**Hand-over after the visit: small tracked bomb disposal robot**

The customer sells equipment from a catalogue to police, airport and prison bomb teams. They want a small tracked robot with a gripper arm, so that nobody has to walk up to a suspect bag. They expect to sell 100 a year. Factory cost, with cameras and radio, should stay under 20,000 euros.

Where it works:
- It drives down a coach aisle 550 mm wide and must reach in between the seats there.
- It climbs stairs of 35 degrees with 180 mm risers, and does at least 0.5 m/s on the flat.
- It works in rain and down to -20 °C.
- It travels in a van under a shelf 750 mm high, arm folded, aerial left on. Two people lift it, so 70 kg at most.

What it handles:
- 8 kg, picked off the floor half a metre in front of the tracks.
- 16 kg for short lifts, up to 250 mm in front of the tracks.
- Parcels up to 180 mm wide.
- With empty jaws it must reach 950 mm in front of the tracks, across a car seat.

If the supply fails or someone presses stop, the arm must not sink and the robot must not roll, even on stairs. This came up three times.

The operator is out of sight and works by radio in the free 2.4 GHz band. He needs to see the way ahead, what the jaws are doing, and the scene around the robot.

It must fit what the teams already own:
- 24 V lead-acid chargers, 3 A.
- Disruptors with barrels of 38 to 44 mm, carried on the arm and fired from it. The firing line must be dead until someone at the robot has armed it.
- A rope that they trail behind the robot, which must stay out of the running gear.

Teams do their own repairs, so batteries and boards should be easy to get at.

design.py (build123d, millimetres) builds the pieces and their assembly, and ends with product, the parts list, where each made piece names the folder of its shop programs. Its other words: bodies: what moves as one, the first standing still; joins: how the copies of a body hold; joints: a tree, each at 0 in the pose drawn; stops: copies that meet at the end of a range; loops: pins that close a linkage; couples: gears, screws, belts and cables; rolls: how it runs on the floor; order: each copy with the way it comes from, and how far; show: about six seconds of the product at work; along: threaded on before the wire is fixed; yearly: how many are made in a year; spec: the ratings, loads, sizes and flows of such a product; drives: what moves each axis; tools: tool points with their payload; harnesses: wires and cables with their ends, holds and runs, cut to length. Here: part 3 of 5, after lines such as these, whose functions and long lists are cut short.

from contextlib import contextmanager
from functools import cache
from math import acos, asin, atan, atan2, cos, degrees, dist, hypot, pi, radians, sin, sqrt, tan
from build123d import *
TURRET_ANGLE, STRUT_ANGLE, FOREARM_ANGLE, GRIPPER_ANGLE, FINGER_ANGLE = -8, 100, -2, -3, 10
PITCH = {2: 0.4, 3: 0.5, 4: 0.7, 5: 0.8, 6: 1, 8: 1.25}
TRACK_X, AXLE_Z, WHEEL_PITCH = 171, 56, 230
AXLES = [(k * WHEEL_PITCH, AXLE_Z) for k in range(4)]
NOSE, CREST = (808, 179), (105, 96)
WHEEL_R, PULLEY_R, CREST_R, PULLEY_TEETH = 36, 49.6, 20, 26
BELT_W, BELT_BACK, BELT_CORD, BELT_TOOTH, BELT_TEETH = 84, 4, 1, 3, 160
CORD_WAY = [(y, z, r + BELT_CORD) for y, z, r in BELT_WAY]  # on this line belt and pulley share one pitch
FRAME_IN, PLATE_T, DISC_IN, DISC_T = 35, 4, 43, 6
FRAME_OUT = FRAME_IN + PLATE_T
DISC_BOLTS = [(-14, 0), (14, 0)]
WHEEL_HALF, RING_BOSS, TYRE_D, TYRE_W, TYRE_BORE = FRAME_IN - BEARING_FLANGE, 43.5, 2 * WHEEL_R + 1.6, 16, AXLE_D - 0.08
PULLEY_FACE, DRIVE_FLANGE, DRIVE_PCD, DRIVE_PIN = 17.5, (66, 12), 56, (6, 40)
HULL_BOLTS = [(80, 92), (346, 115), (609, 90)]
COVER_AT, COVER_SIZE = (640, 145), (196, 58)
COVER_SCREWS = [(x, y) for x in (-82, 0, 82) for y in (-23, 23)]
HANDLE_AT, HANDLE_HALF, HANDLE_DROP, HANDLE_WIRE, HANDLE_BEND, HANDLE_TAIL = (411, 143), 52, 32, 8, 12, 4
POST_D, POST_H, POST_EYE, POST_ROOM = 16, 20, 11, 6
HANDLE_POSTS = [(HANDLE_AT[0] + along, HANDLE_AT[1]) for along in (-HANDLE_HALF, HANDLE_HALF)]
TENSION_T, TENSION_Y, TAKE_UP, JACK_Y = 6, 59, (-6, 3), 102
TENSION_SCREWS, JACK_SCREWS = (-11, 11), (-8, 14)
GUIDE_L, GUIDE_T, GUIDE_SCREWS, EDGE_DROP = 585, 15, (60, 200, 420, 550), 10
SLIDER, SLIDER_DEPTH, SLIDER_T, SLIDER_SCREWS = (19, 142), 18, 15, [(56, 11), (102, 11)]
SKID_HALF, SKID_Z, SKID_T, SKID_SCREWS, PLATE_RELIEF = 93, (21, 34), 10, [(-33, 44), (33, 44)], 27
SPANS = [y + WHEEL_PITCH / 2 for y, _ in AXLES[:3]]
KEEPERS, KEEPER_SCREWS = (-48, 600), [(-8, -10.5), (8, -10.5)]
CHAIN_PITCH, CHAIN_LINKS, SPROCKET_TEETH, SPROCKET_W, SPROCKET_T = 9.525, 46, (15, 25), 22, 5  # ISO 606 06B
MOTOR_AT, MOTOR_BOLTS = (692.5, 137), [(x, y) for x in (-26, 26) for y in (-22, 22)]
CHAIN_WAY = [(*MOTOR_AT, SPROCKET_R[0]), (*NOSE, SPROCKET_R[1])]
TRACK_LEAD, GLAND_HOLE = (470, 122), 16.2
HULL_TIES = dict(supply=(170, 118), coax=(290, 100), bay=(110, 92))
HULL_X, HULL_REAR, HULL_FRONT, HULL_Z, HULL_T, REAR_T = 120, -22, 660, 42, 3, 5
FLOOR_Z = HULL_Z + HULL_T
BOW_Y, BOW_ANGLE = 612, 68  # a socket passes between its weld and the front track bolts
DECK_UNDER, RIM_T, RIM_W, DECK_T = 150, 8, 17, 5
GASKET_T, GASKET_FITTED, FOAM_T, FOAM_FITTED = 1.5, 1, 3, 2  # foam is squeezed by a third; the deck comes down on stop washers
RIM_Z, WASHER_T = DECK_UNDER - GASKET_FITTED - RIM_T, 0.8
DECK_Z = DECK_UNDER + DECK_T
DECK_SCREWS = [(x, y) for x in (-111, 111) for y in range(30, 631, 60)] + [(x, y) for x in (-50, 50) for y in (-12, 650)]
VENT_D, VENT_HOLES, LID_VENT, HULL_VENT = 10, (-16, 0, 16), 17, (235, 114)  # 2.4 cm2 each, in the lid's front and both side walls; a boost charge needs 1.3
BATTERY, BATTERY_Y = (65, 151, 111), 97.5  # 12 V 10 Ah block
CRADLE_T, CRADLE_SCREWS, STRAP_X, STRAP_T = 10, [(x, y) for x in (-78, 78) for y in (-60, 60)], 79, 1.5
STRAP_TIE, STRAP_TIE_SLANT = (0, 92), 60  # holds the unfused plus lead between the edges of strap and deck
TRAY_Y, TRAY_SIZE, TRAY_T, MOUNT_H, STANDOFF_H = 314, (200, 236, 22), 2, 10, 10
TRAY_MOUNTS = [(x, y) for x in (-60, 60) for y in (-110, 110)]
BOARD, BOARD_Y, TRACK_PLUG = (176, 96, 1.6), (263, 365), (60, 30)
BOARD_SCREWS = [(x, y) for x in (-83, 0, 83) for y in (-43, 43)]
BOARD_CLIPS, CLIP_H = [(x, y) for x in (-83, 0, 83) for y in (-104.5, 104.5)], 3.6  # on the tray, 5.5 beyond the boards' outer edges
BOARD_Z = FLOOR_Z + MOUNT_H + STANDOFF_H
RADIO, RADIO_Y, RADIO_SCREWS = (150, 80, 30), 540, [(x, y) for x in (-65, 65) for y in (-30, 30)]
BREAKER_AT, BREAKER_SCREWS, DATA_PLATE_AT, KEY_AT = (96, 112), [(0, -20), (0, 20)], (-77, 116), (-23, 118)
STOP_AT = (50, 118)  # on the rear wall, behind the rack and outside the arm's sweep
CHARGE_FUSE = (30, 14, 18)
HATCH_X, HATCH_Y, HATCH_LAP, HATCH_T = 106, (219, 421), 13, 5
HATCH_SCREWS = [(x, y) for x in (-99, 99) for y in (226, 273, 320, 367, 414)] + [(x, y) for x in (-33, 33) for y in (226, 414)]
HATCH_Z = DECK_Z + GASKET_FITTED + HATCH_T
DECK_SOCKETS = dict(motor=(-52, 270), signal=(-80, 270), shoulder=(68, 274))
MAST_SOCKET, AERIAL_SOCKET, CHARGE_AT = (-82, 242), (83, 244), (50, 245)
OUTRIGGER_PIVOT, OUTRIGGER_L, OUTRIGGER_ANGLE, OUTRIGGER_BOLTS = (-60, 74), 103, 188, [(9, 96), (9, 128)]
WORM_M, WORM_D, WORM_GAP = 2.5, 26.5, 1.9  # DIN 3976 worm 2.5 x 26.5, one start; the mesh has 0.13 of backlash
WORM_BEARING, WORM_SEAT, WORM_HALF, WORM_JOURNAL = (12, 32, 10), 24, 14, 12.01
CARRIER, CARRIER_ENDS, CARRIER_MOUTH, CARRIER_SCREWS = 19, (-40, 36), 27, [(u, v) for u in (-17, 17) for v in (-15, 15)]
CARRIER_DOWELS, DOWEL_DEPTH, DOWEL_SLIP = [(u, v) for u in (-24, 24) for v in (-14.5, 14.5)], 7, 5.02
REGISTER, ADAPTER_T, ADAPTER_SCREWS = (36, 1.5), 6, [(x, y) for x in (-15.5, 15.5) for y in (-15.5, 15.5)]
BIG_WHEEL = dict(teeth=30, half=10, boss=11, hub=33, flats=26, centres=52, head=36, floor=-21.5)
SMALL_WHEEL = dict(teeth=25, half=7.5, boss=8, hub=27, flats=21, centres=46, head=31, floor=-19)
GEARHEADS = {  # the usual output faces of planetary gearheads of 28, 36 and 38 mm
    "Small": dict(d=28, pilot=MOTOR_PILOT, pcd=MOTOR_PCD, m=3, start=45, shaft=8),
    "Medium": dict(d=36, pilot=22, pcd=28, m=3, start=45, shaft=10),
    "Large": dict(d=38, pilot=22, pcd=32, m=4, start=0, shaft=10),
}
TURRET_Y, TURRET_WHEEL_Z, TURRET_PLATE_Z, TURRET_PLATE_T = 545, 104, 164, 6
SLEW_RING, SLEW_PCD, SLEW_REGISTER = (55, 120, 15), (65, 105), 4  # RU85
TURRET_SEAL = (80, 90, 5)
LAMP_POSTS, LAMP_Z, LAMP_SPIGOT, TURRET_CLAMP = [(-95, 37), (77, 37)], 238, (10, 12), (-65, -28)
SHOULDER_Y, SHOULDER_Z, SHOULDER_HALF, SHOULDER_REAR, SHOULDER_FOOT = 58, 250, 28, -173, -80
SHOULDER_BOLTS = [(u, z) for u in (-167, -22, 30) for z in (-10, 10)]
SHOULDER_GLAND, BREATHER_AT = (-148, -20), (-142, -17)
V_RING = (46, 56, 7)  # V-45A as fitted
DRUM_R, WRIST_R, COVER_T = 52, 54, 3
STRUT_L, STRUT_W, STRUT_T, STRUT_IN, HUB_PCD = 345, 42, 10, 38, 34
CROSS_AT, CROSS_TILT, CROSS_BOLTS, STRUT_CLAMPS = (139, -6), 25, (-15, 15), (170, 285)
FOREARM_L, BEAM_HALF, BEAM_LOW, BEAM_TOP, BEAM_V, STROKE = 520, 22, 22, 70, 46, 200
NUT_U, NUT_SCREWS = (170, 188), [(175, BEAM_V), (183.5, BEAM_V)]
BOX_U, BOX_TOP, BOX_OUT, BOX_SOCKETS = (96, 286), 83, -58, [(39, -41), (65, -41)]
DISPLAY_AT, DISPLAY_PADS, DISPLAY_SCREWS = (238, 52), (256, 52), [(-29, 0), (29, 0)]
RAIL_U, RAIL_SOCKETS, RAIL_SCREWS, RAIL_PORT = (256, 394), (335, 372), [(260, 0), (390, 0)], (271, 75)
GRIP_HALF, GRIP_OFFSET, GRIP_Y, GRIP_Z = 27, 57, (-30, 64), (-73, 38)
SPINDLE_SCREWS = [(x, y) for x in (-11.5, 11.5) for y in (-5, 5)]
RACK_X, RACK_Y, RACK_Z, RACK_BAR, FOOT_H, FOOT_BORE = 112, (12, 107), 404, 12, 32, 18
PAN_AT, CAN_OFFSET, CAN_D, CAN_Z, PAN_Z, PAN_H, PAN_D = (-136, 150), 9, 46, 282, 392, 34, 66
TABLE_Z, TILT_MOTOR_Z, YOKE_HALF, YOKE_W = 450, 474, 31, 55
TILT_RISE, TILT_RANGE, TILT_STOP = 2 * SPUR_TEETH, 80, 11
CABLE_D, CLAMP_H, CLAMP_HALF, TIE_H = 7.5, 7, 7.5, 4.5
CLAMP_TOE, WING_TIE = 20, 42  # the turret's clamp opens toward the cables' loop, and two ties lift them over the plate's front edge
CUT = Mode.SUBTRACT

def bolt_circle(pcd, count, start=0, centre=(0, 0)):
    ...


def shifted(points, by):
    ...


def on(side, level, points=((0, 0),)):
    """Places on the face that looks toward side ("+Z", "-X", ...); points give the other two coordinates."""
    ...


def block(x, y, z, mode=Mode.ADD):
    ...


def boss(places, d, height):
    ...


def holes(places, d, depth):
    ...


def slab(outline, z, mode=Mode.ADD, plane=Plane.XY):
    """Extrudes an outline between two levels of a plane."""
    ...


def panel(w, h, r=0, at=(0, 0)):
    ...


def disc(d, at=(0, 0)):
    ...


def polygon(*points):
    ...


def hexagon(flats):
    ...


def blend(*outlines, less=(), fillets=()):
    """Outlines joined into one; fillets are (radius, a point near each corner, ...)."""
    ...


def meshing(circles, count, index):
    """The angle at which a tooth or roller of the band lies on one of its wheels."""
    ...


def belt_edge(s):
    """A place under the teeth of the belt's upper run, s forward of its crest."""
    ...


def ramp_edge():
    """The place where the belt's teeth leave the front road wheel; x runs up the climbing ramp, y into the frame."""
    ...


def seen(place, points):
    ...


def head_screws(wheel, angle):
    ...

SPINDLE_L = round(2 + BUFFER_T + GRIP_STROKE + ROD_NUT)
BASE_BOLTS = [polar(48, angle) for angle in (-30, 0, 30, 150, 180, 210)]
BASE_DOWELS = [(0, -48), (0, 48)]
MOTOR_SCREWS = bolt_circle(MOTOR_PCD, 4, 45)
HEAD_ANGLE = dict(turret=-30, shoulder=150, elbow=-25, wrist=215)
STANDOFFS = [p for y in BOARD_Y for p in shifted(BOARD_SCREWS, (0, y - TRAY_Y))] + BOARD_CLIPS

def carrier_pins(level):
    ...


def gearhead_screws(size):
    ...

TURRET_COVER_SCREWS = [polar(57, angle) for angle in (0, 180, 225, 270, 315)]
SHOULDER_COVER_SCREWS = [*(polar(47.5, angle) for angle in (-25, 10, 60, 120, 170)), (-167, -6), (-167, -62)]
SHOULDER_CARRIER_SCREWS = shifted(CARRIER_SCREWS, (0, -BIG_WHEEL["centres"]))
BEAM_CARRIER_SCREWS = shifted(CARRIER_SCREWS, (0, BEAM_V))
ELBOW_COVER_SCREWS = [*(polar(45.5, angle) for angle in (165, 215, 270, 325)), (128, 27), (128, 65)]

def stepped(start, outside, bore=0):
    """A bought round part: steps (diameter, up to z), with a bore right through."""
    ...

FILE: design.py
def make_v_ring():
    bore, rim, width = V_RING[0] / 2, V_RING[1] / 2, V_RING[2]
    with BuildPart() as part:
        revolve(Plane.XZ * polygon((bore - 0.5, 2), (rim - 1, 0), (rim - 0.3, 0), (rim - 0.3, 0.6), (bore + 2, 2.2), (rim, 2.6), (rim, width), (bore - 0.5, width)), Axis.Z)
    return part.part


def make_turret_seal():
    bore, rim, width = TURRET_SEAL[0] / 2, TURRET_SEAL[1] / 2 + 0.1, TURRET_SEAL[2]
    with BuildPart() as part:
        revolve(Plane.XZ * polygon((rim, 0), (rim, width), (bore + 1, width), (bore - 0.2, 2), (bore + 0.8, 1.4), (bore + 2, width - 1.5), (rim - 1.5, width - 1.5), (rim - 1.5, 0)), Axis.Z)
    return part.part


def make_key_switch():
    with BuildPart() as part:
        add(stepped(-24, [(14, -5), (16, 0), (20, 3), (15, 7)]))
        block((-0.8, 0.8), (-4, 4), (2, 7), CUT)
    return part.part


def make_stroke_display():
    with BuildPart() as part:
        slab(panel(70, 36, 3), (0, 7))
        slab(panel(42, 22, 1), (6, 7), CUT)
        holes(on("-Z", 0, DISPLAY_SCREWS), 3, 5.5)
    return part.part


def make_battery():
    with BuildPart() as part:
        slab(panel(*BATTERY[:2], 3), (0, BATTERY[2]))
        fillet(part.edges().group_by(Axis.Z)[-1], 1.5)
        for x in (-20, 20):
            block((x - 3.15, x + 3.15), (60, 61), (BATTERY[2], BATTERY[2] + 5.8))
            block((x - 3.15, x + 3.15), (52, 61), (BATTERY[2] + 5, BATTERY[2] + 5.8))
    return part.part


def make_breaker():
    with BuildPart() as part:
        block((-10, 10), (-24, 24), (-28, 0))
        slab(polygon((-12, 0), (12, 0), (12, 12), (0, 9), (-12, 9)), (-5.5, 5.5), plane=Plane.YZ)
        holes(on("+Z", 0, BREAKER_SCREWS), 3, 7)
        for y in (-12, 12):
            block((-3.15, 3.15), (y - 0.4, y + 0.4), (-36, -28))
    return part.part


def make_radio():
    with BuildPart() as part:
        slab(panel(*RADIO[:2], 5), (0, RADIO[2]))
        for x in range(-60, 61, 10):
            block((x - 3, x + 3), (-RADIO[1], RADIO[1]), (RADIO[2] - 4, RADIO[2]), CUT)
        holes(on("-Z", 0, RADIO_SCREWS), 4, 9)
        boss(on("-Y", -RADIO[1] / 2, [(62, 15)]), 6.3, 8)  # SMA
        block((10, 40), (-RADIO[1] / 2 - 7, -RADIO[1] / 2), (11, 19))  # JST XH
    return part.part


def make_rubber_mount():
    with BuildPart() as part:
        boss(on("+Z", 0), 15, MOUNT_H)
        holes(on("+Z", MOUNT_H) + on("-Z", 0), 4, 4.8)
    return part.part


def make_vent():
    with BuildPart() as part:
        slab(panel(52, 18, 4), (0, 0.4))
    return part.part


def make_tie_mount():
    with BuildPart() as part:  # the wires lie along x
        slab(panel(12, 12, 1.5), (0, 1.5))
        block((-4, 4), (-2.5, 2.5), (1.5, TIE_H))
        block((-2.2, 2.2), (-2.5, 2.5), (1.5, TIE_H - 1.2), CUT)
    return part.part


def make_gland(bore, thread=12, length=5):
    with BuildPart() as part:
        add(stepped(-length, [(thread, 5), (thread + 3, 14), (thread - 1, 16)]))
        slab(hexagon(thread + 3), (0, 3.5))
        holes(on("+Z", 16), bore, 16)
        holes(on("-Z", -length), thread - 3.5, length + 4)
    return part.part


def make_gland_nut():
    with BuildPart() as part:
        slab(blend(hexagon(22), less=[disc(16)]), (0, 5))
    return part.part


def make_charge_fuse():
    with BuildPart() as part:
        slab(panel(*CHARGE_FUSE[:2], 3), (0, CHARGE_FUSE[2] / 2))
        slab(panel(CHARGE_FUSE[0] - 10, CHARGE_FUSE[1] - 2, 3), (CHARGE_FUSE[2] / 2, CHARGE_FUSE[2]))
    return part.part


def make_socket(thread, flats, barrel, height):
    with BuildPart() as part:
        add(stepped(-4 if thread == 12 else -5, [(thread, 0), (barrel, height)]))
        slab(hexagon(flats), (0, 3))
    return part.part


def make_straight_plug():
    with BuildPart() as part:
        add(stepped(3, [(21, 20), (17, 24), (19, 46), (13, 56)]))
        holes(on("-Z", 3), 14, 12)
    return part.part


def make_angled_plug():
    with BuildPart() as part:
        add(stepped(3, [(24, 22), (20, 50)]))
        boss(on("+X", -13, [(0, 50)]), 26, 56)
        boss(on("+X", 43, [(0, 50)]), 22, 16)
        boss(on("+X", 59, [(0, 50)]), 14, 9)
        holes(on("-Z", 3), 14, 12)
    return part.part


def make_small_plug():
    with BuildPart() as part:
        add(stepped(3, [(15, 12), (12.5, 19)]))
        boss(on("+X", -7, [(0, 19)]), 13.5, 24)
        boss(on("+X", 17, [(0, 19)]), 9, 11)
        holes(on("-Z", 3), 12, 7)
    return part.part


def make_bullet(lens):
    """The drive camera or the lamp, looking along z, on a foot toward -y."""
    with BuildPart() as part:
        add(stepped(-35, [(12, -28), (26, -20), (38, 18), (41, 26)]))
        block((-9, 9), (-20, 0), (-9, 9))
        holes(on("+Z", 26), lens, 3)
        boss(on("-Y", -20), 6, 10)
    return part.part


def make_gripper_camera():
    with BuildPart() as part:
        slab(panel(44, 44, 8), (0, 50))
        holes(on("+Z", 50, [(0, 6)]), 20, 3)
        holes(on("+Z", 50, [(-11, -12), (11, -12)]), 9, 2)
        holes(on("-X", -22, [(0, 12), (0, 36)]), 4, 8)
    return part.part


def make_zoom_camera():
    with BuildPart() as part:  # looks along x; z is the tilt axis
        slab(panel(52, 55, 4), (-40, 42), plane=Plane.YZ)
        slab(panel(47, 50, 3), (35, 42), CUT, Plane.YZ)  # lens hood
        holes(on("+X", 35), 40, 2)
        slab(blend(panel(60, 60), less=[panel(51, 54, 3.5)]), (-35, -34.4), CUT, Plane.YZ)  # the back cover's seam
        boss(on("-X", -40, [(y, z) for y in (-20, 20) for z in (-21.5, 21.5)]), 5.5, 1.5)
        holes(on("+Z", 27.5, bolt_circle(20, 2)) + on("-Z", -27.5, bolt_circle(20, 2)), 3, 7)
        holes(on("+Y", 26, [(-4, -8), (-4, 8)]), 4, 8)
    return part.part


def make_star_knob():
    with BuildPart() as part:
        add(stepped(-46, [(6, 0), (13, 10)]))
        slab(blend(disc(36), less=[disc(14, at) for at in bolt_circle(44, 5, 90)]), (10, 22))
    return part.part


# ---------------------------------------------------------------- parts list

PIECES = {}
PAINT, BLACK, BRIGHT = "#3a3d3e paint", "#1b1b1e anodised aluminium", "aluminium"


def made(material, finish, names):
    for name in names.split(", "):
        PIECES[name] = {"folder": name.lower().replace(" ", "_"), "material": material, "finish": finish}


def bought(name, sold_as, grams=None, finish="steel", material="steel", **more):
    PIECES[name] = {"bought": sold_as, **({"grams": grams, "finish": finish, "material": material} if grams else {}), **more}


def point(place, *at):
    return [round(v, 4) for v in (place * Pos(*at)).position] if at else [round(v, 4) for v in place.position]


def toward(place, *way):
    return [round(v, 7) for v in (place * Pos(*way)).position - place.position]


def threads(places, d, length, pitch=None, male=False):
    return [{"male": male, "d": d, "pitch": pitch or PITCH[d], "from": point(p), "to": point(p, 0, 0, -length)} for p in places]


def bought_bearing(name, sold_as, grams=None):
    bought(f"{name} inner", sold_as, grams and round(0.4 * grams))
    bought(f"{name} outer", sold_as, grams and round(0.6 * grams))


def bought_motor(name, sold_as, grams, tappings=None, **shaft):
    bought(f"{name} motor", sold_as, grams[0], "blackened steel", threads=tappings or threads(on("+Z", 0, MOTOR_SCREWS), 3, 8))
    bought(f"{name} motor shaft", sold_as, grams[1], **shaft)


def bought_worm_motor(name, size, sold_as, grams):
    face = GEARHEADS[size]
    bought_motor(name, f"{sold_as}, pilot {face['pilot']}, four M{face['m']} on {face['pcd']}", grams, threads(on("+Z", 0, gearhead_screws(size)), face["m"], 8))


def bought_worm_wheel(name, wheel, grams):
    shift = (wheel["centres"] - WORM_D / 2) / WORM_M - wheel["teeth"] / 2
    bought(name, f"throated worm wheel CuSn12, module {WORM_M}, {wheel['teeth']} teeth, profile shift {shift:+.1f}, throat {2 * (wheel['centres'] + WORM_M) - WORM_D}, "
           f"for right-hand worm DIN 3976 {WORM_M}x{WORM_D} at centre distance {wheel['centres']} with backlash 0.13, hexagon bore {wheel['flats']}", grams, "bronze", "bronze")


made("aluminium 5052-H32", PAINT, "Hull tub, Rear plate, Bow plate, Deck rim, Battery lid, Lid flange, Motor cover")
made("aluminium 5052-H32", BRIGHT, "Battery strap, Board tray, Data plate, Switch bezel, Turret cover")
made("aluminium 5052-H32", BLACK, "Box lid, Rain hood")
made("aluminium 6061-T6", PAINT, "Hull boss, Deck, Service hatch, Outer plate, Inner plate, Shoulder housing, Shoulder cover, Strut, Cross member, Elbow housing, Elbow cover, "
     "Splice strap, Socket rail, Wrist housing, Wrist cover, Tool bracket, Rack foot")
made("aluminium 6061-T6", BLACK, "Outrigger bracket, Outrigger arm, Road axle, Tail axle, Nose axle, Frame spacer, Tension arm, Tension bar, Jack block, Lamp post, Forearm box, "
     "Gripper body, Gear cover, Gripper back, Palm, Camera plate, Antenna bracket, Clamp cap, Can bottom, Pan housing, Pan table, Tilt barrel, Gear arm, Yoke cover, Idle arm, Motor cap, Board clip")
made("aluminium 6061-T6", "#1b1b1e paint", "Rack leg, Rack rail, Rack rung, Mast clamp, Pan can")
made("aluminium 6061-T6", BRIGHT, "Outrigger knuckle, Tether guide, Worm carrier, Small adapter, Medium adapter, Large adapter, Turret case, Bearing retainer, Motor plate, Tool clamp, Tool cap, Barrel plug")
made("aluminium 6063-T6", PAINT, "Outer tube")
made("aluminium 6063-T6", "#55585a anodised aluminium", "Inner tube")
made("aluminium 7075-T6", BLACK, "Turret spindle, Shoulder hub, Elbow hub, Finger, Finger guide, Crosshead, Roll barrel")
made("aluminium 7075-T6", "#77797b anodised aluminium", "Jaw")
made("aluminium 7075-T6", PAINT, "Turret plate")
made("steel C45", "blackened steel", "Motor sprocket, Pulley sprocket, Ring nut, Spindle washer, Nut plate")
made("alloy steel 42CrMo4", "polished steel", "Worm")
made("alloy steel 42CrMo4", "blackened steel", "Shoulder shaft, Elbow shaft, Wrist shaft, Shaft cap, Roll pinion")
made("stainless steel 303", "stainless steel", "Handle post, Link pin, Barrel spacer, Pan spacer, Idler stud, Trunnion, Guide axle, Lamp spigot")
made("stainless steel 304", "stainless steel", "Carry handle")
made("stainless steel 304", "blackened steel", "Finger link")
made("phosphor bronze", "bronze", "Push rod")
made("brass C360", "brass", "Spur gear, Screw gear, Extension gear, Pan gear, Pan pinion, Outrigger bush")
made("acetal (POM)", "black plastic", "Battery cradle, Wheel tyre, Nose pulley, Wheel disc, Nose disc, Belt guide, Ramp slider, Belt skid, Belt keeper, Cable clamp, Slide pad")
made("rubber EPDM", "black rubber", "Jaw pad, Tube wiper")
made("rubber NBR", "black rubber", "Rod buffer")
made("foam", "black rubber", "Deck gasket, Hatch gasket, Lid gasket, Battery pad")  # closed-cell EPDM
made("rubber NR", "black rubber", "Track belt")
made("FR4", "green plastic", "Power board, Control board")
PIECES["Worm carrier"]["threads"] = threads(on("-Z", CARRIER_ENDS[0]), 33, 8, 1)
PIECES["Ring nut"]["threads"] = threads(on("-Z", 0), 33, 6, 1, male=True)

# Drives are rated at an efficiency of 0.6 to 0.8 in a gearhead and 0.45 in a worm. The arm's peaks are the current limits of its drivers; there are no slip clutches.
bought_motor("Track", "right-angle DC gear motor 24 V 200 W 4400 rpm 24:1 with power-off brake and jacketed cable", (2550, 42), threads(on("-Z", 0, MOTOR_BOLTS), 6, 14), threads=threads(on("+Z", 62), 5, 12))
bought_worm_motor("Turret", "Medium", "DC gear motor 24 V 60 W 9700 rpm, coreless 26x57 on a 36 mm planetary 190:1", (430, 14))
bought_worm_motor("Shoulder", "Large", "DC gear motor 24 V 90 W 6000 rpm, coreless 38x64 on a 38 mm all-steel planetary 150:1 for 20 N m", (830, 14))
bought_worm_motor("Elbow", "Medium", "DC gear motor 24 V 60 W 9700 rpm, coreless 26x57 with side leads on a 36 mm planetary 255:1", (430, 14))
bought_motor("Extension", "DC gear motor 24 V 55 W 9700 rpm, coreless 26x57 with encoder on a 28 mm planetary 30:1", (290, 8))
bought_worm_motor("Wrist", "Small", "DC gear motor 24 V 30 W 10000 rpm, coreless 22x47 with side leads on a 28 mm planetary 130:1", (220, 9))
bought_motor("Roll", "DC gear motor 24 V 15 W 10000 rpm, coreless 22x34 on a 30 mm planetary 800:1", (240, 8))
bought_motor("Tilt", "DC gear motor 28 mm 24 V 1 W 1500 rpm 300:1", (200, 8))
bought_motor("Pan", "DC gear motor 22 mm 24 V 1.5 W 3300 rpm 300:1", (110, 4), threads(on("+Z", 0, bolt_circle(17, 2)), 2, 8))
bought_motor("Grip", "DC gear motor 30 mm 24 V 25 W 6000 rpm 16:1 with thrust bearings and M6 spindle", (250, 20), threads(on("+Z", 0, SPINDLE_SCREWS), 3, 8),
             threads=threads(on("+Z", SPINDLE_L), 6, SPINDLE_L - 1.5, male=True))
bought_bearing("Wheel bearing", "flanged ball bearing F6808-2RS C4 40x52x7", 34)
bought_bearing("Worm bearing", "angular contact ball bearing 7201 B 12x32x10", 36)
bought_bearing("Barrel bearing", "ball bearing 6807-2RS 35x47x7", 30)
for use, number in dict(Shoulder=6205, Elbow=6004, Wrist=6805, Screw=608, Pan=6001, Tilt=686).items():
    bought_bearing(f"{use} bearing", f"BEARING {number}")
bought("Slew bearing inner", "crossed roller bearing RU85 55x120x15", 350, threads=threads(on("+Z", SLEW_RING[2], bolt_circle(SLEW_PCD[0], 8, 22.5)), 5, SLEW_RING[2]))
bought("Slew bearing outer", "crossed roller bearing RU85 55x120x15", 650)
# The shop's hob cannot cut a throat, so a gear maker hobs the wheels to order for the housings' centre distances, and broaches them.
# By DIN 3996 their flanks bear about 540 MPa at the rated torques and 630 at the peaks, of 670; their roots 76 MPa at the peaks, of 92.
bought_worm_wheel("Large worm wheel", BIG_WHEEL, 650)
bought_worm_wheel("Small worm wheel", SMALL_WHEEL, 355)
bought("Lead screw", "lead screw Tr12x3 with machined end and block nut", 190)

bought("Lead nut", "lead screw Tr12x3 with machined end and block nut", 135, "bronze", "bronze", threads=threads(on("+Z", 14.8, NUT_SCREWS) + on("-Z", -14.8, NUT_SCREWS), 3, 7))
bought("Belt cords", "endless aramid cord fabric 80x0.6", 110, "black rubber", "aramid")
bought("Chain", "roller chain 06B-1, 46 links", 180, "blackened steel")
bought("Large magnet ring", "encoder magnet ring 64x74x1.5", 8, "black plastic", "ferrite")
bought("Small magnet ring", "encoder magnet ring 53x63x1.5", 7, "black plastic", "ferrite")
bought("Pan magnet ring", "encoder magnet ring 16.5x36x1.5", 5, "black plastic", "ferrite")
bought("Read head", "absolute magnetic encoder read head 5 V, analogue output 0.5 to 4.5 V from its own reference", 4, "blue plastic", "PBT", threads=threads(on("-Z", 0, [(0, -6.5), (0, 6.5)]), 3, 7))
bought("V-ring", "V-ring shaft seal V-45A", 5, "black rubber", "rubber NBR")
bought("Turret seal", "radial shaft seal 80x90x5", 9, "black rubber", "rubber NBR")
bought("Circlip", "circlip DIN 471 35x1.5", 4, "blackened steel", "spring steel", flexible=True)
bought("Battery", "sealed lead-acid battery 12 V 10 Ah 151x65x111", 3300, "dark grey plastic", "ABS")
bought("Main switch", "rocker circuit breaker switch 32 V DC 30 A, long delay, sealed", 45, "black plastic", "PA6", threads=threads(on("+Z", 0, BREAKER_SCREWS), 3, 7))
bought("Stop button", "sealed latching emergency stop button 16 mm, 24 V 3 A, normally closed", 30, "#6b1a18 plastic", "PA6", threads=threads(on("+Z", 0), 16, 5, 1.5, True))
bought("Arming switch", "sealed key switch 16 mm, 24 V 2 A, key free when off", 28, "#1b1b1e paint", "brass", threads=threads(on("+Z", 0), 16, 5, 1.5, True))
bought("Stroke display", "sealed two-digit LED display 5 V 0.3 W, serial input", 22, "black plastic", "PC", threads=threads(on("-Z", 0, DISPLAY_SCREWS), 3, 5.5))
bought("Breather", "membrane breather plug M8", 2, "black plastic", "PA6", threads=threads(on("+Z", 0), 8, 6, male=True))
bought("Radio", "digital radio and encoder for three balanced video lines 2.4 GHz 12 V 10 W", 420, "aluminium", "aluminium", threads=threads(on("-Z", 0, RADIO_SCREWS), 4, 9))
bought("Antenna", "glass-fibre collinear antenna 2.4 GHz 50 ohm, with pigtail", 190, "#1b1b1e plastic", "GRP", threads=threads(on("+Z", 0), 16, 10, 1.5, True))
bought("Rubber mount", "rubber mount 15x10, M4 both ends", 6, "black rubber", "rubber NR", threads=threads(on("+Z", MOUNT_H) + on("-Z", 0), 4, 4.8))
bought("Vent", "adhesive membrane vent 52x18, IP67, on a polyester backing", 0.4, "black plastic", "PET")
bought("Tie mount", "adhesive cable tie mount 12x12", 0.4, "black plastic", "PA6")
bought("Track gland", "cable gland M16x1.5 for 5 to 9 mm, IP68, with sealing ring", 10, "black plastic", "PA6", threads=threads(on("+Z", 0), 16, 8, 1.5, True))
bought("Gland nut", "gland lock nut M16x1.5", 2, "black plastic", "PA6", threads=threads(on("-Z", 0), 16, 5, 1.5))
bought("Charge fuse", "sealed mini blade fuse holder 32 V with 5 A fuse, leads and adhesive base", 12, "black plastic", "PA6")
bought("Camera grommet", "rubber grommet 6x4", 0.3, "black rubber", "rubber EPDM")
bought("Large gland", "short cable gland M16x1.5 for 5 to 9 mm", 9, "black plastic", "PA6", threads=threads(on("+Z", 0), 16, 5, 1.5, True))
bought("Gland", "short cable gland M12x1.5 for 6 mm", 6, "black plastic", "PA6", threads=threads(on("+Z", 0), 12, 5, 1.5, True))
bought("Small gland", "short cable gland M12x1.5 for 4 mm", 6, "black plastic", "PA6", threads=threads(on("+Z", 0), 12, 5, 1.5, True))
for use, coding in dict(motor="N", signal="S", shoulder="H").items():  # a plug enters only the socket of its own coding
    bought(f"{use.title()} socket", f"circular panel socket M17, 12 pins, 7 A, coding {coding}", 20, "nickel", "brass",
           threads=threads(on("+Z", 0), 16, 5, 1.5, True) + threads(on("+Z", 15), 14, 12, 1, True))
    bought(f"Angled {use} plug", f"circular plug M17, 12 pins, angled, coding {coding}", 80, "black plastic", "zinc", threads=threads(on("-Z", 3), 14, 12, 1))
    if use != "shoulder":
        bought(f"Straight {use} plug", f"circular plug M17, 12 pins, straight, coding {coding}", 45, "#55585a paint", "zinc", threads=threads(on("-Z", 3), 14, 12, 1))
bought("Small socket", "panel socket M12", 11, "nickel", "brass", threads=threads(on("+Z", 0), 12, 4, 1.5, True) + threads(on("+Z", 10), 12, 7, 1, True))  # 5, 8 or 12 pins
bought("Coax socket", "coaxial bulkhead TNC to SMA, 50 ohm", 11, "nickel", "brass", threads=PIECES["Small socket"]["threads"])
bought("Tool socket", "panel socket M12 with dust cap", 14, "black plastic", "brass", threads=threads(on("+Z", 0), 12, 4, 1.5, True))
bought("Charge socket", "panel socket M12, T-coded, 12 A, with dust cap", 14, "black plastic", "brass", threads=threads(on("+Z", 0), 12, 4, 1.5, True))
bought("Yellow plug", "angled plug M12, yellow", 12, "#e8b818 plastic", "TPU", threads=threads(on("-Z", 3), 12, 7, 1))
bought("Black plug", "angled plug M12, black", 12, "black plastic", "TPU", threads=threads(on("-Z", 3), 12, 7, 1))
bought("Coax plug", "angled TNC plug, 50 ohm", 14, "black plastic", "brass", threads=threads(on("-Z", 3), 12, 7, 1))
BULLET_THREADS = threads(on("-Y", -30), 6, 10, male=True) + threads(on("-Z", -35), 12, 7, 1, True)
bought("Drive camera", "sealed bullet camera 12 V 1 W with M12 socket, balanced video", 110, "#1b1b1e paint", "aluminium", threads=BULLET_THREADS)
bought("Drive lamp", "sealed LED lamp 12 V 3 W with M12 socket", 110, "#1b1b1e paint", "aluminium", threads=BULLET_THREADS)
bought("Gripper camera", "sealed camera 12 V 2 W with two LEDs, balanced video", 120, "#4a4d50 paint", "aluminium", threads=threads(on("-X", -22, [(0, 12), (0, 36)]), 4, 8))
bought("Zoom camera", "sealed day and night zoom camera 12 V 3 W, VISCA control, balanced video", 330, "#1b1b1e paint", "aluminium",
       threads=threads(on("+Z", 27.5, bolt_circle(20, 2)) + on("-Z", -27.5, bolt_circle(20, 2)), 3, 7) + threads(on("+Y", 26, [(-4, -8), (-4, 8)]), 4, 8))
bought("Slip ring stator", "capsule slip ring 22 mm, 2 ways, 2 A", 22, "black plastic", "PA6", threads=threads(on("-Z", 0, [(-6, 0), (6, 0)]), 3, 8))
bought("Slip ring rotor", "capsule slip ring 22 mm, 2 ways, 2 A", 4, "black plastic", "PA6")
bought("Star knob", "star knob 36 mm with M6 stud", 25, "black plastic", "steel", threads=threads(on("+Z", 0), 6, 46, male=True))
bought("Thumb screw", "knurled thumb screw DIN 464 M5x10", 12, "blackened steel", "stainless steel", threads=threads(on("+Z", 0), 5, 10, male=True))
bought("Lid knob", "knurled knob 20 mm on a long neck, with M5x10 stud", 14, "black plastic", "steel", threads=threads(on("+Z", 0), 5, 10, male=True))
bought("Large washer", "washer ISO 7093 M5", 2)
bought("Lock nut", "ISO7040 M8")
bought("Standoff", "STANDOFF M3x10")
bought("Drive pin", "ISO2338 6x40")
bought("Base dowel", "ISO2338 6x14")
bought("Hub dowel", "ISO2338 5x18")
bought("Carrier dowel", "ISO2338 5x10")
bought("Shoulder dowel", "ISO2338 5x16")
bought("Handle pin", "ISO2338 3x16")
bought("Outrigger stop", "hardened dowel pin ISO 8734 6x30", 6.6)
bought("Hinge pin", "ISO2338 6x55")
bought("Slot washer", "ISO7089 M6")
bought("Jaw pin", "ISO2338 5x18")
bought("Small dowel", "ISO2338 4x8")
bought("Clinch nut", "CLINCH M4")
bought("Stop washer", "ISO7089 M5")
bought("Sealing washer", "NYLON M4")
bought("Stop clip", "DIN6799 8")
bought("Finger pin", "ISO2338 6x22")
bought("Pin clip", "DIN6799 4")
bought("Screw clip", "DIN6799 6")

# ---------------------------------------------------------------- placing, in the order of assembly

PLACES, BODIES, JOINS, JOINTS, COUPLES, DRIVES, LOOPS, STOPS = {}, {"hull": []}, [], [], [], [], [], []
STEPS, TIES = [[]], {}
HERE, SIDE, FLIP = Location(), Plane.YZ.location, Rot(180, 0, 0)
STANDARDS = {"Cap": "ISO4762", "Button": "ISO7380", "Countersunk": "ISO10642", "Hex": "ISO4017", "Set": "ISO4026"}


def frame(origin, x, z):
    return Plane(origin, x, z).location


def copy(piece, body, place):
    PLACES.setdefault(piece, []).append(place)
    name = f"{piece}-{len(PLACES[piece])}"
    BODIES.setdefault(body, []).append(name)
    return name


def step(names, place, way=(0, 0, 1), travel=150, **how):
    STEPS[-1].append({"put": list(names), **(how or ({"from": toward(place, *way), "travel": travel} if STEPS[-1] else {}))})


def put(piece, body, place, way=(0, 0, 1), join=None, **how):
    """One copy, which comes from way in its own coordinates; join is (copy, kind)."""
    name = copy(piece, body, place)
    step([name], place, way, **how)
    if join:
        JOINS.append([name, *join])
    return name


def put_each(piece, body, parent, places, way=(0, 0, 1), join=None, **how):
    names = [copy(piece, body, parent * place) for place in places]
    step(names, parent * places[0], way, **how)
    JOINS.extend([name, *join] for name in names if join)
    return names


def screws(head, m, length, body, parent, places):
    # Screws and ring nuts take threadlocker, those through hull and deck sealant, as do the covers' faces; neither is drawn
    piece = f"{head} screw M{m}x{length}"
    bought(piece, f"{STANDARDS[head]} M{m}x{length}")
    return put_each(piece, body, parent, places, travel=length + 30)


@contextmanager
def group(name, place=HERE, way=(0, 0, 1), **how):
    STEPS.append([])
    yield
    steps = STEPS.pop()
    first = not STEPS[-1]
    STEPS[-1].append({"group": name, "steps": steps})
    STEPS[-1].append({"put": [f"@{name}"]}) if first else step([f"@{name}"], place, way, **how)


def bearing(use, inner_body, outer_body, place, way=(0, 0, 1), shaft=None, bore=None):
    inner, outer = copy(f"{use} bearing inner", inner_body, place), copy(f"{use} bearing outer", outer_body, place)
    step([inner, outer], place, way)
    JOINS.extend([ring, other, "press"] for ring, other in ((inner, shaft), (outer, bore)) if other)
    return inner, outer


def motor(use, body, rotor, place, turn=0, way=(0, 0, -1)):
    pair = [copy(f"{use} motor", body, place), copy(f"{use} motor shaft", rotor, place * Rot(0, 0, turn))]
    step(pair, place, way)
    return pair


def joint(name, parent, place, moves=None, kind="hinge", axis=(0, 0, 1), **more):
    JOINTS.append({"name": name, "type": kind, "on": parent, "moves": moves or name, "at": point(place), "axis": toward(place, *axis), **more})


def couple(follows, drive, between, **how):
    COUPLES.append({"follows": follows, "drive": drive, "between": list(between), **how})


def drive(name, by, rated, peak, speed, **more):
    DRIVES.append({"joint": name, "by": by, "rated": rated, "peak": peak, "speed": speed, **more})


def spur_gear(body, place, way=(0, 0, 1), piece="Spur gear"):
    name = put(piece, body, place, way)
    screws("Set", 3, 4, body, place, on("+X", 6.5, [(0, 8)]))
    return name


def worm_module(use, size, body, case, wheel, wheel_place, above, ahead, dowel="Carrier dowel", head="Cap"):
    """Builds the module whose worm lies above (1) or below (-1) the wheel, with its motor ahead (1) or behind (-1)."""
    rotor, place = f"{use.lower()} worm", case * frame((0, above * wheel["centres"], 0), (0, -above, 0), (ahead, 0, 0))
    tooth = toward(place.inverse() * wheel_place, 1, 0, 0)
    turn = -degrees(atan2(tooth[2], -tooth[0])) * wheel["teeth"]
    carrier = put("Worm carrier", body, place)
    for pin in carrier_pins(CARRIER - DOWEL_DEPTH):
        put(dowel, body, place * pin, join=(carrier, "press"))
    face = place * Pos(0, 0, CARRIER_ENDS[1])
    with group(f"{use.lower()} motor and adapter", place):
        put(f"{size} adapter", body, face)
        pair = motor(use, body, rotor, face * Pos(0, 0, ADAPTER_T) * FLIP, -turn)
        screws("Countersunk", GEARHEADS[size]["m"], 10, body, face, on("-Z", REGISTER[1], gearhead_screws(size)))
    screws(head, 3, 12, body, face, on("+Z", ADAPTER_T, ADAPTER_SCREWS))
    with group(f"{rotor} and bearings", place, (0, 0, -1)):
        worm = put("Worm", rotor, place * Rot(0, 0, turn))
        for end in on("+Z", WORM_SEAT) + on("-Z", -WORM_SEAT):
            bearing("Worm", rotor, body, place * end, shaft=worm)
    put("Ring nut", body, place * Pos(0, 0, CARRIER_ENDS[0]), (0, 0, -1))
    joint(rotor, body, place)
    return worm, pair


def magnet_ring(body, wheel, place, name):
    put("Large magnet ring" if wheel is BIG_WHEEL else "Small magnet ring", body, place * on("-Z", -wheel["half"])[0], join=(name, "glue"))


def read_head(use, body, case, wheel, back, length):
    name = put("Read head", body, case * Rot(0, 0, HEAD_ANGLE[use]) * Pos(wheel["head"], 0, wheel["floor"]))
    screws("Countersunk", 3, length, body, case, on("-Z", back, head_screws(wheel, HEAD_ANGLE[use])))
    return name


REAR = frame((0, HULL_REAR, 0), (1, 0, 0), (0, -1, 0))
DECK, HATCH = Pos(0, 0, DECK_Z), Pos(0, 0, HATCH_Z)
CASE = frame((0, TURRET_Y, TURRET_WHEEL_Z), (0, -1, 0), (0, 0, -1))
TURRET = Pos(0, TURRET_Y) * Rot(0, 0, TURRET_ANGLE)
SHOULDER = TURRET * Pos(0, SHOULDER_Y, SHOULDER_Z) * SIDE
LOWER = SHOULDER * Rot(0, 0, STRUT_ANGLE)
KNUCKLE = LOWER * Pos(STRUT_L, 0)
ELBOW = KNUCKLE * Rot(0, 0, FOREARM_ANGLE - STRUT_ANGLE)
WRIST = ELBOW * Pos(FOREARM_L, 0)
HAND = WRIST * Rot(0, 0, GRIPPER_ANGLE - FOREARM_ANGLE)
GRIP = HAND * frame((0, 0, -GRIP_OFFSET), (0, 0, -1), (1, 0, 0))
RAIL = ELBOW * frame((0, BEAM_TOP, 0), (1, 0, 0), (0, 1, 0))
RACK_FEET = [Pos(x, y) * Rot(0, 0, angle) for x in (-RACK_X, RACK_X) for y, angle in zip(RACK_Y, (180, 0))]
PAN = Pos(*PAN_AT, PAN_Z)
CAN = PAN * Pos(0, -CAN_OFFSET)
YOKE = Pos(*PAN_AT, TILT_MOTOR_Z) * SIDE
TILT = YOKE * Pos(0, TILT_RISE)
BULLETS = [TURRET * frame((*post, LAMP_Z), (-1, 0, 0), (0, 1, 0)) for post in LAMP_POSTS]
BULLET_PLUGS = [place * frame((0, 0, -25), (0, -1, 0), (0, 0, -1)) for place in BULLETS]
DECK_PLUGS = {use: HATCH * Pos(*at) * Rot(0, 0, 90) for use, at in DECK_SOCKETS.items()}
RAIL_PLUGS = [RAIL * Pos(u, 3, BOX_TOP - BEAM_TOP) * Rot(0, 0, angle) for u, angle in zip(RAIL_SOCKETS, (-110, 135))]
MAST_PLUGS = [HATCH * Pos(*MAST_SOCKET) * Rot(0, 0, -135), CAN * frame((0, 0, CAN_Z - PAN_Z - 3), (0, -1, 0), (0, 0, -1))]
AERIAL_PLUG = HATCH * Pos(*AERIAL_SOCKET) * Rot(0, 0, -45)
CABLE_CLAMPS = [TURRET * frame((*TURRET_CLAMP, TURRET_PLATE_Z + TURRET_PLATE_T + CLAMP_H), (-1, 0, 0), (0, 1, 0)) * Rot(0, -CLAMP_TOE, 0),
                *(LOWER * frame((u, 0, -STRUT_IN - STRUT_T - CLAMP_H), (0, -1, 0), (1, 0, 0)) for u in STRUT_CLAMPS)]


def fit_hull():
    tub = put("Hull tub", "hull", HERE)
    rear = put("Rear plate", "hull", REAR * Pos(0, 0, -REAR_T), join=(tub, "weld"))  # TIG
    put("Bow plate", "hull", Pos(0, BOW_Y, FLOOR_Z) * Rot(BOW_ANGLE, 0, 0), join=(tub, "weld"))
    put("Deck rim", "hull", Pos(0, 0, RIM_Z), join=(tub, "weld"))
    for side, x in (("-X", -HULL_X), ("+X", HULL_X)):
        put_each("Hull boss", "hull", HERE, on(side, x, HULL_BOLTS), join=(tub, "weld"))
    for hand, side, x, own in (("left", "+X", HULL_T - HULL_X, []), ("right", "-X", HULL_X - HULL_T, ["coax"])):
        uses, entry = ("supply", "bay", *own), on(side, x, [TRACK_LEAD])[0]
        put("Track gland", "hull", entry, path=[[-x / 3, 0, 0], [0, 0, 100]])
        put("Gland nut", "hull", entry * on("-Z", -HULL_T)[0])
        put("Vent", "hull", on(side, x, [HULL_VENT])[0], join=(tub, "glue"), path=[[-x / 3, 0, 0], [0, 0, 100]])
        mounts = put_each("Tie mount", "hull", HERE, on(side, x, [HULL_TIES[use] for use in uses]), join=(tub, "glue"), path=[[-x / 3, 0, 0], [0, 0, 100]])
        TIES.update({f"{hand} {use}": mount for use, mount in zip(uses, mounts)})
    put("Data plate", "hull", REAR * Pos(*DATA_PLATE_AT), join=(rear, "glue"))
    put("Outrigger bracket", "hull", SIDE, (-1, 0, 0))
    screws("Button", 6, 16, "hull", REAR, on("-Z", -REAR_T, OUTRIGGER_BOLTS))


def fit_track(name, s):
    """One track frame; s is -1 on the left and 1 on the right."""
    middle, axle = Pos(s * TRACK_X, 0) * SIDE, f"{name} track"
    out = (0, 0, s)

    def outer(w, points):
        return on("+Z" if s > 0 else "-Z", s * w, points)

    def inner(w, points):
        return on("-Z" if s > 0 else "+Z", -s * w, points)

    def spun(w, at, angle):
        return middle * outer(w, [at])[0] * Rot(0, 0, s * angle)

    def through_plate(face):
        screws("Button", 4, 16, "hull", middle, face(FRAME_OUT, seen(belt_edge(0), [(along, -EDGE_DROP) for along in GUIDE_SCREWS])))
        screws("Button", 5, 16, "hull", middle, face(FRAME_OUT, [(JACK_Y, AXLE_Z + z) for z in JACK_SCREWS]))

    def slider(face, way):
        put("Ramp slider", "hull", middle * ramp_edge() * Pos(0, 0, way * (FRAME_IN - SLIDER_T / 2)), (0, 0, -way))
        screws("Button", 4, 16, "hull", middle, face(FRAME_OUT, seen(ramp_edge(), SLIDER_SCREWS)))
        put_each("Belt skid", "hull", middle, [Pos(y, 0, way * (FRAME_IN - SKID_T / 2)) for y in SPANS], (0, 0, -way))
        screws("Button", 5, 16, "hull", middle, face(FRAME_OUT, [p for y in SPANS for p in shifted(SKID_SCREWS, (y, 0))]))

    roller, chain_step = meshing(CHAIN_WAY, CHAIN_LINKS, 1), 360 / SPROCKET_TEETH[1]
    grooves = [meshing(CORD_WAY, BELT_TEETH, 2) + 360 * k / PULLEY_TEETH for k in range(PULLEY_TEETH)]
    nose_angle, quarter = min(((a, q) for a in grooves for q in range(0, 360, 90)), key=lambda c: abs((sum(c) - roller + chain_step / 2) % chain_step - chain_step / 2))
    motor_angle = meshing(CHAIN_WAY, CHAIN_LINKS, 0)
    rotors = [*((f"{name} wheel {k + 1}", at, 45 - 20 * k) for k, at in enumerate(AXLES)), (axle, NOSE, nose_angle)]
    with group(f"{name} track frame", middle, out):
        plates = [put("Inner plate", "hull", middle * Pos(0, 0, -s * (FRAME_IN + PLATE_T / 2)))]
        slider(inner, -s)
        pair = motor("Track", "hull", f"{axle} motor", spun(-FRAME_IN, MOTOR_AT, 0), s * motor_angle, (0, 0, 1))
        screws("Button", 6, 16, "hull", middle, inner(FRAME_OUT, shifted(MOTOR_BOLTS, MOTOR_AT)))
        small = put("Motor sprocket", f"{axle} motor", spun(SPROCKET_W, MOTOR_AT, motor_angle))
        put("Large washer", f"{axle} motor", spun(SPROCKET_W + SPROCKET_T, MOTOR_AT, 0))
        screws("Button", 5, 10, f"{axle} motor", middle, outer(SPROCKET_W + SPROCKET_T + 1.2, [MOTOR_AT]))
        wheels, rings = [], []
        for (body, at, angle), piece in zip(rotors, ["Tail axle", *["Road axle"] * 3, "Nose axle"]):
            half = WHEEL_HALF - TENSION_T * (piece == "Tail axle")
            with group(f"{body} and bearings", middle, out):
                shaft = put(piece, body, spun(0, at, angle))
                if piece == "Nose axle":
                    flange = spun(SPROCKET_W, at, angle)
                    put_each("Drive pin", body, flange, on("+Z", SPROCKET_T - DRIVE_PIN[1], bolt_circle(DRIVE_PCD, 4)), join=(shaft, "press"))
                    rim = put("Nose pulley", body, spun(0, at, angle), (0, 0, -1), join=(shaft, "press"))
                    large = put("Pulley sprocket", body, spun(SPROCKET_W, at, angle + quarter))
                    screws("Button", 5, 16, body, flange, on("+Z", SPROCKET_T, bolt_circle(DRIVE_PCD, 4, 45)))
                else:
                    for seat in on("+Z", half - TYRE_W, [at]) + on("-Z", TYRE_W - half, [at]):
                        rim = put("Wheel tyre", body, middle * seat, join=(shaft, "press"))
                wheels.append(rim)
                rings.append([bearing("Wheel", body, "hull", middle * face(half, [at])[0], shaft=shaft)[1] for face in (inner, outer)])
                if piece == "Tail axle":
                    for face, ring in zip((inner, outer), rings.pop()):
                        put("Tension arm", "hull", middle * face(FRAME_IN - TENSION_T, [at])[0], join=(ring, "glue"))
                    put("Tension bar", "hull", middle * Pos(TENSION_Y, AXLE_Z), (1, 0, 0))
            joint(body, "hull", middle * Pos(*at), axis=(0, 0, -1))
        with group(f"{name} jack", middle, out):
            put("Jack block", "hull", middle * Pos(JACK_Y, AXLE_Z))
            screws("Hex", 8, 50, "hull", middle, on("+X", TENSION_Y + 9 + 50, [(AXLE_Z, 0)]))
        put("Belt guide", "hull", middle * belt_edge(0) * frame((0, -GUIDE_T, 0), (1, 0, 0), (0, 1, 0)), (0, -s, 0))
        through_plate(inner)
        with group(f"{name} outer plate", middle, out):
            plates.append(put("Outer plate", "hull", middle * Pos(0, 0, s * (FRAME_IN + PLATE_T / 2))))
            put_each("Frame spacer", "hull", middle, inner(0, HULL_BOLTS))
            screws("Hex", 8, 20, "hull", middle, outer(FRAME_OUT, HULL_BOLTS))
            slider(outer, s)
            wall = middle * Pos(*HANDLE_AT, s * FRAME_OUT) * Rot(0, 90 - 90 * s, 0)
            with group(f"{name} handle and posts", wall):
                bail = put("Carry handle", f"{name} handle", wall * Pos(0, 0, POST_EYE))
                for along in (-HANDLE_HALF, HANDLE_HALF):
                    post = put("Handle post", "hull", wall * Pos(along, 0), (0, 0, -1))
                    put("Handle pin", "hull", wall * on("+X", along - POST_D / 2, [(0, POST_EYE)])[0], (0, 0, along / HANDLE_HALF), join=(post, "press"))
            put_each("Lock nut", "hull", middle, inner(-FRAME_IN, HANDLE_POSTS))
            folded = degrees(asin((POST_EYE - HANDLE_WIRE / 2) / HANDLE_DROP))
            joint(f"{name} handle", "hull", wall * Pos(0, 0, POST_EYE), axis=(-1, 0, 0), range=[-round(folded, 1), 90], holds_by="hand")
            STOPS.append({"joint": f"{name} handle", "at": 90, "between": [bail, post]})
        JOINS.extend([ring, plate, "glue"] for both in rings for ring, plate in zip(both, plates))  # medium-strength retaining compound
        through_plate(outer)
        locks = [(TENSION_Y, AXLE_Z + z) for z in TENSION_SCREWS]
        put("Nut plate", "hull", middle * inner(FRAME_OUT, [(TENSION_Y, AXLE_Z)])[0])
        put_each("Slot washer", "hull", middle, outer(FRAME_OUT, locks))
        screws("Cap", 6, 90, "hull", middle, outer(FRAME_OUT + 1.6, locks))
        chain = put("Chain", "hull", middle * Pos(0, 0, s * (SPROCKET_W + SPROCKET_T / 2) - SPROCKET_T / 2), in_place="threaded")
        put("Motor cover", "hull", middle * outer(FRAME_OUT, [COVER_AT])[0])
        screws("Button", 3, 8, "hull", middle, outer(FRAME_OUT + 3, shifted(COVER_SCREWS, COVER_AT)))
        with group(f"{name} belt", middle, out):  # belt and chain run round their wheels; they are listed with the hull
            cords = put("Belt cords", "hull", middle)
            belt = put("Track belt", "hull", middle, join=(cords, "overmould"))
        for face in (inner, outer):
            for body, at, angle in rotors:
                place = middle * Pos(*at) * Rot(0, 0, angle) * face(DISC_IN, [(0, 0)])[0]
                piece = "Nose disc" if body == axle else "Wheel disc"
                put(piece, body, place) if face is inner else put(piece, body, place * Pos(0, 0, DISC_T) * FLIP, (0, 0, -1))
                screws("Countersunk" if face is inner else "Hex", 6, 20, body, place, on("+Z", DISC_T, DISC_BOLTS))
        for along, way in ((KEEPERS[0], s), (KEEPERS[1], s), (KEEPERS[1], -s)):
            place = middle * belt_edge(along) * Rot(0, 90 - 90 * way, 0) * Pos(0, 0, FRAME_OUT)
            put("Belt keeper", "hull", place)
            screws("Countersunk", 4, 14, "hull", place, on("+Z", 10, KEEPER_SCREWS))
    screws("Hex", 8, 35, "hull", middle, inner(TRACK_X - HULL_X + HULL_T, HULL_BOLTS))
    joint(f"{axle} motor", "hull", middle * Pos(*MOTOR_AT), axis=(0, 0, -1))
    couple(f"{axle} motor", axle, (small, large), belt=chain)
    for (body, _, _), wheel_name in zip(rotors[:-1], wheels):
        couple(body, axle, (wheel_name, wheels[-1]), belt=belt)
    drive(axle, pair, 13, 25, 660, brake=True)


def floor_screws(length, y, points):
    put_each("Sealing washer", "hull", Pos(0, y), on("-Z", HULL_Z, points))
    screws("Button", 4, length, "hull", Pos(0, y), on("-Z", HULL_Z - WASHER_T, points))


def fit_electrics():
    put("Main switch", "hull", REAR * Pos(*BREAKER_AT, -REAR_T), path=[[0, 35, 0], [-30, 0, 0], [0, 0, 150]])
    put("Switch bezel", "hull", REAR * Pos(*BREAKER_AT))
    screws("Button", 3, 12, "hull", REAR, on("+Z", 3, shifted(BREAKER_SCREWS, BREAKER_AT)))
    put("Arming switch", "hull", REAR * Pos(*KEY_AT))
    put("Stop button", "hull", REAR * Pos(*STOP_AT))
    put("Radio", "hull", Pos(0, RADIO_Y, FLOOR_Z))
    floor_screws(10, RADIO_Y, RADIO_SCREWS)
    tray = Pos(0, TRAY_Y, FLOOR_Z + MOUNT_H)
    with group("electronics"):
        name = put("Board tray", "hull", tray)
        put_each("Standoff", "hull", tray, on("+Z", 0, STANDOFFS), (0, 0, -1), join=(name, "press"))
        put_each("Rubber mount", "hull", tray, on("-Z", 0, TRAY_MOUNTS))
        screws("Button", 4, 6, "hull", tray, on("+Z", TRAY_T, TRAY_MOUNTS))
        for piece, y in zip(("Power board", "Control board"), BOARD_Y):
            put(piece, "hull", Pos(0, y, BOARD_Z))
            screws("Button", 3, 8, "hull", Pos(0, y, BOARD_Z), on("+Z", BOARD[2], [p for p in BOARD_SCREWS if p[1] * (y - TRAY_Y) < 0]))  # the open row
        put_each("Board clip", "hull", tray, [Pos(x, y, STANDOFF_H) * Rot(0, 0, 0 if y < 0 else 180) for x, y in BOARD_CLIPS])
        screws("Button", 3, 8, "hull", tray, on("+Z", STANDOFF_H + CLIP_H, BOARD_CLIPS))
    floor_screws(8, TRAY_Y, TRAY_MOUNTS)
    bay = Pos(0, BATTERY_Y, FLOOR_Z)
    put("Battery cradle", "hull", bay)
    floor_screws(12, BATTERY_Y, CRADLE_SCREWS)
    for side in (-1, 1):
        put("Battery", "hull", bay * Pos(side * (BATTERY[0] / 2 + 0.2), 0))
    with group("battery strap"):
        strap = put("Battery strap", "hull", bay * Pos(0, 0, CRADLE_T))
        put("Battery pad", "hull", bay * Pos(0, 0, BATTERY[2] + FOAM_FITTED - FOAM_T), (0, 0, -1), join=(strap, "glue"))
        put("Charge fuse", "hull", bay * Pos(0, 0, BATTERY[2] + FOAM_FITTED + STRAP_T), join=(strap, "glue"))
        leg = bay * on("+X", BATTERY[0] + 0.5 + STRAP_T, [STRAP_TIE])[0]
        TIES["strap"] = put("Tie mount", "hull", leg * Rot(0, 0, STRAP_TIE_SLANT), join=(strap, "glue"))
    screws("Button", 4, 10, "hull", bay, on("+Z", CRADLE_T + STRAP_T, [(-STRAP_X, 0), (STRAP_X, 0)]))


def fit_deck():
    ring, spindle = Pos(0, TURRET_Y, DECK_UNDER - SLEW_RING[2]), TURRET * Pos(0, 0, TURRET_WHEEL_Z)
    top, centres = TURRET_WHEEL_Z - DECK_UNDER + SLEW_RING[2], BIG_WHEEL["centres"]
    put("Deck gasket", "hull", Pos(0, 0, RIM_Z + RIM_T))
    put_each("Stop washer", "hull", HERE, on("+Z", RIM_Z + RIM_T, DECK_SCREWS))
    with group("deck"):
        put("Turret case", "hull", CASE)
        read_head("turret", "hull", CASE, BIG_WHEEL, top + 1, 14)
        with group("turret gearing", CASE):
            worm, pair = worm_module("Turret", "Medium", "hull", CASE, BIG_WHEEL, spindle, 1, 1)
            with group("turret wheel", CASE, (0, -1, 0)):
                gear = put("Large worm wheel", "turret", spindle * FLIP)
                magnet_ring("turret", BIG_WHEEL, spindle * FLIP, gear)
        screws("Countersunk", 3, 20, "hull", CASE, on("-Z", top - SLEW_REGISTER, [(u, centres + 15) for u in (-17, 17)]))
        step([copy("Slew bearing outer", "hull", ring), copy("Slew bearing inner", "turret", ring * Rot(0, 0, TURRET_ANGLE))], ring)
        deck = put("Deck", "hull", Pos(0, 0, DECK_UNDER))
        put("Turret seal", "hull", Pos(0, TURRET_Y, DECK_UNDER), join=(deck, "press"))
        screws("Countersunk", 5, 30, "hull", DECK, on("+Z", 0, bolt_circle(SLEW_PCD[1], 8, 22.5, (0, TURRET_Y))))
        name = put("Turret spindle", "turret", spindle)
        screws("Cap", 5, 20, "turret", TURRET, on("+Z", TURRET_PLATE_Z - 5.5, bolt_circle(SLEW_PCD[0], 8, 22.5)))
        put_each("Base dowel", "turret", TURRET, on("+Z", TURRET_PLATE_Z - 8, BASE_DOWELS), join=(name, "press"))
        put("Spindle washer", "turret", CASE * Pos(0, 0, 11))
        screws("Countersunk", 6, 16, "turret", CASE, on("+Z", 16))
        put("Turret cover", "hull", CASE * Pos(0, 0, CARRIER))
        screws("Countersunk", 3, 8, "hull", CASE, on("+Z", CARRIER + COVER_T, TURRET_COVER_SCREWS + shifted(CARRIER_SCREWS, (0, centres))))
        feet = [(x, y) for x in (-RACK_X, RACK_X) for y in RACK_Y]
        put_each("Rack foot", "hull", DECK, RACK_FEET)
        screws("Countersunk", 5, 16, "hull", DECK, on("-Z", -DECK_T, feet))
    screws("Button", 4, 12, "hull", DECK, on("+Z", 0, DECK_SCREWS))
    joint("turret", "hull", ring, range=[-90 - TURRET_ANGLE, 90 - TURRET_ANGLE])
    couple("turret worm", "turret", (worm, gear), ratio=-BIG_WHEEL["teeth"])
    drive("turret", pair, 100, 110, 10)


def fit_hatch():
    put("Hatch gasket", "hull", DECK)
    put_each("Stop washer", "hull", DECK, on("+Z", 0, HATCH_SCREWS))
    with group("service hatch"):
        put("Service hatch", "hull", HATCH * Pos(0, 0, -HATCH_T))
        for use, at in DECK_SOCKETS.items():
            put(f"{use.title()} socket", "hull", HATCH * Pos(*at))
        for piece, at in (("Small socket", MAST_SOCKET), ("Coax socket", AERIAL_SOCKET), ("Charge socket", CHARGE_AT)):
            put(piece, "hull", HATCH * Pos(*at))
    screws("Button", 4, 12, "hull", HATCH, on("+Z", 0, HATCH_SCREWS))


def fit_wheel_shaft(use, body, case, place, wheel):
    """The shaft of the shoulder or the elbow, with its worm wheel and bearings."""
    shaft = put(f"{use} shaft", "lower link", place)
    gear = put("Large worm wheel" if wheel is BIG_WHEEL else "Small worm wheel", "lower link", place, join=(shaft, "press"))
    magnet_ring("lower link", wheel, place, gear)
    for end in on("+Z", wheel["boss"]) + on("-Z", -wheel["boss"]):
        bearing(use, "lower link", body, case * end, shaft=shaft)
    return gear


def fit_hubs(use, place, half):
    for side, turn in (("right", HERE), ("left", FLIP)):
        with group(f"{side} {use.lower()} hub", place * turn):
            hub = put(f"{use} hub", "lower link", place * turn, join=(f"{use} shaft-1", "press"))
            put("V-ring", "lower link", place * turn * Pos(0, 0, half), (0, 0, -1), join=(hub, "press"))

def fit_shoulder():
    plate, half = TURRET * Pos(0, 0, TURRET_PLATE_Z), SHOULDER_HALF
    with group("shoulder"):
        put("Shoulder housing", "turret", SHOULDER)
        read_head("shoulder", "turret", SHOULDER, BIG_WHEEL, -half, 12)
        with group("shoulder gearing", SHOULDER):
            worm, pair = worm_module("Shoulder", "Large", "turret", SHOULDER, BIG_WHEEL, LOWER, -1, -1, dowel="Shoulder dowel")
            with group("shoulder shaft", SHOULDER, (0, 1, 0)):
                gear = fit_wheel_shaft("Shoulder", "turret", SHOULDER, LOWER, BIG_WHEEL)
        screws("Countersunk", 3, 14, "turret", SHOULDER, on("-Z", -half, SHOULDER_CARRIER_SCREWS))
        put("Large gland", "turret", SHOULDER * on("-X", SHOULDER_REAR, [(SHOULDER_GLAND[1], 0)])[0])
        put("Breather", "turret", SHOULDER * on("+Y", 5, [BREATHER_AT])[0])
        put("Small gland", "turret", SHOULDER * on("-Z", -half, [SHOULDER_GLAND])[0])
        put("Shoulder cover", "turret", SHOULDER)
        put("Small gland", "turret", SHOULDER * Pos(*SHOULDER_GLAND, half))
        screws("Button", 3, 8, "turret", SHOULDER, on("+Z", half, SHOULDER_COVER_SCREWS))
        screws("Countersunk", 3, 14, "turret", SHOULDER, on("+Z", half, SHOULDER_CARRIER_SCREWS))
        fit_hubs("Shoulder", LOWER, half)
        put("Turret plate", "turret", plate, (0, 0, -1))
        screws("Countersunk", 6, 14, "turret", plate, on("-Z", 0, [(z, SHOULDER_Y + u) for u, z in SHOULDER_BOLTS]))
        put_each("Lamp post", "turret", plate, on("+Z", TURRET_PLATE_T, LAMP_POSTS))
        screws("Countersunk", 6, 16, "turret", plate, on("-Z", 0, LAMP_POSTS))
        for use, s in (("motor", -1), ("signal", 1)):
            wing = plate * Pos(TURRET_CLAMP[0] - s * CLAMP_HALF, WING_TIE, TURRET_PLATE_T)
            TIES[use] = put("Tie mount", "turret", wing * Rot(0, 0, 90), join=("Turret plate-1", "glue"))
    screws("Cap", 6, 14, "turret", plate, on("+Z", TURRET_PLATE_T, BASE_BOLTS))
    joint("shoulder", "turret", SHOULDER, "lower link", range=[14 - STRUT_ANGLE, 174 - STRUT_ANGLE])
    couple("shoulder worm", "shoulder", (worm, gear), ratio=BIG_WHEEL["teeth"])
    drive("shoulder", pair, 200, 250, 8)


def fit_elbow():
    put("Elbow housing", "forearm", ELBOW)
    read_head("elbow", "forearm", ELBOW, SMALL_WHEEL, -BEAM_HALF, 8)
    with group("elbow gearing", ELBOW):
        worm, pair = worm_module("Elbow", "Medium", "forearm", ELBOW, SMALL_WHEEL, KNUCKLE, 1, 1)
        with group("elbow shaft", ELBOW, (0, -1, 0)):
            gear = fit_wheel_shaft("Elbow", "forearm", ELBOW, KNUCKLE, SMALL_WHEEL)
    screws("Countersunk", 3, 8, "forearm", ELBOW, on("-Z", -BEAM_HALF, BEAM_CARRIER_SCREWS))
    put("Elbow cover", "forearm", ELBOW)
    screws("Countersunk", 3, 8, "forearm", ELBOW, on("+Z", BEAM_HALF, ELBOW_COVER_SCREWS + BEAM_CARRIER_SCREWS))
    fit_hubs("Elbow", KNUCKLE, BEAM_HALF)
    folded = STRUT_ANGLE - FOREARM_ANGLE - 173
    joint("elbow", "lower link", ELBOW, "forearm", range=[folded, folded + 180])
    couple("elbow worm", "elbow", (worm, gear), ratio=-SMALL_WHEEL["teeth"])
    drive("elbow", pair, 118, 170, 9)
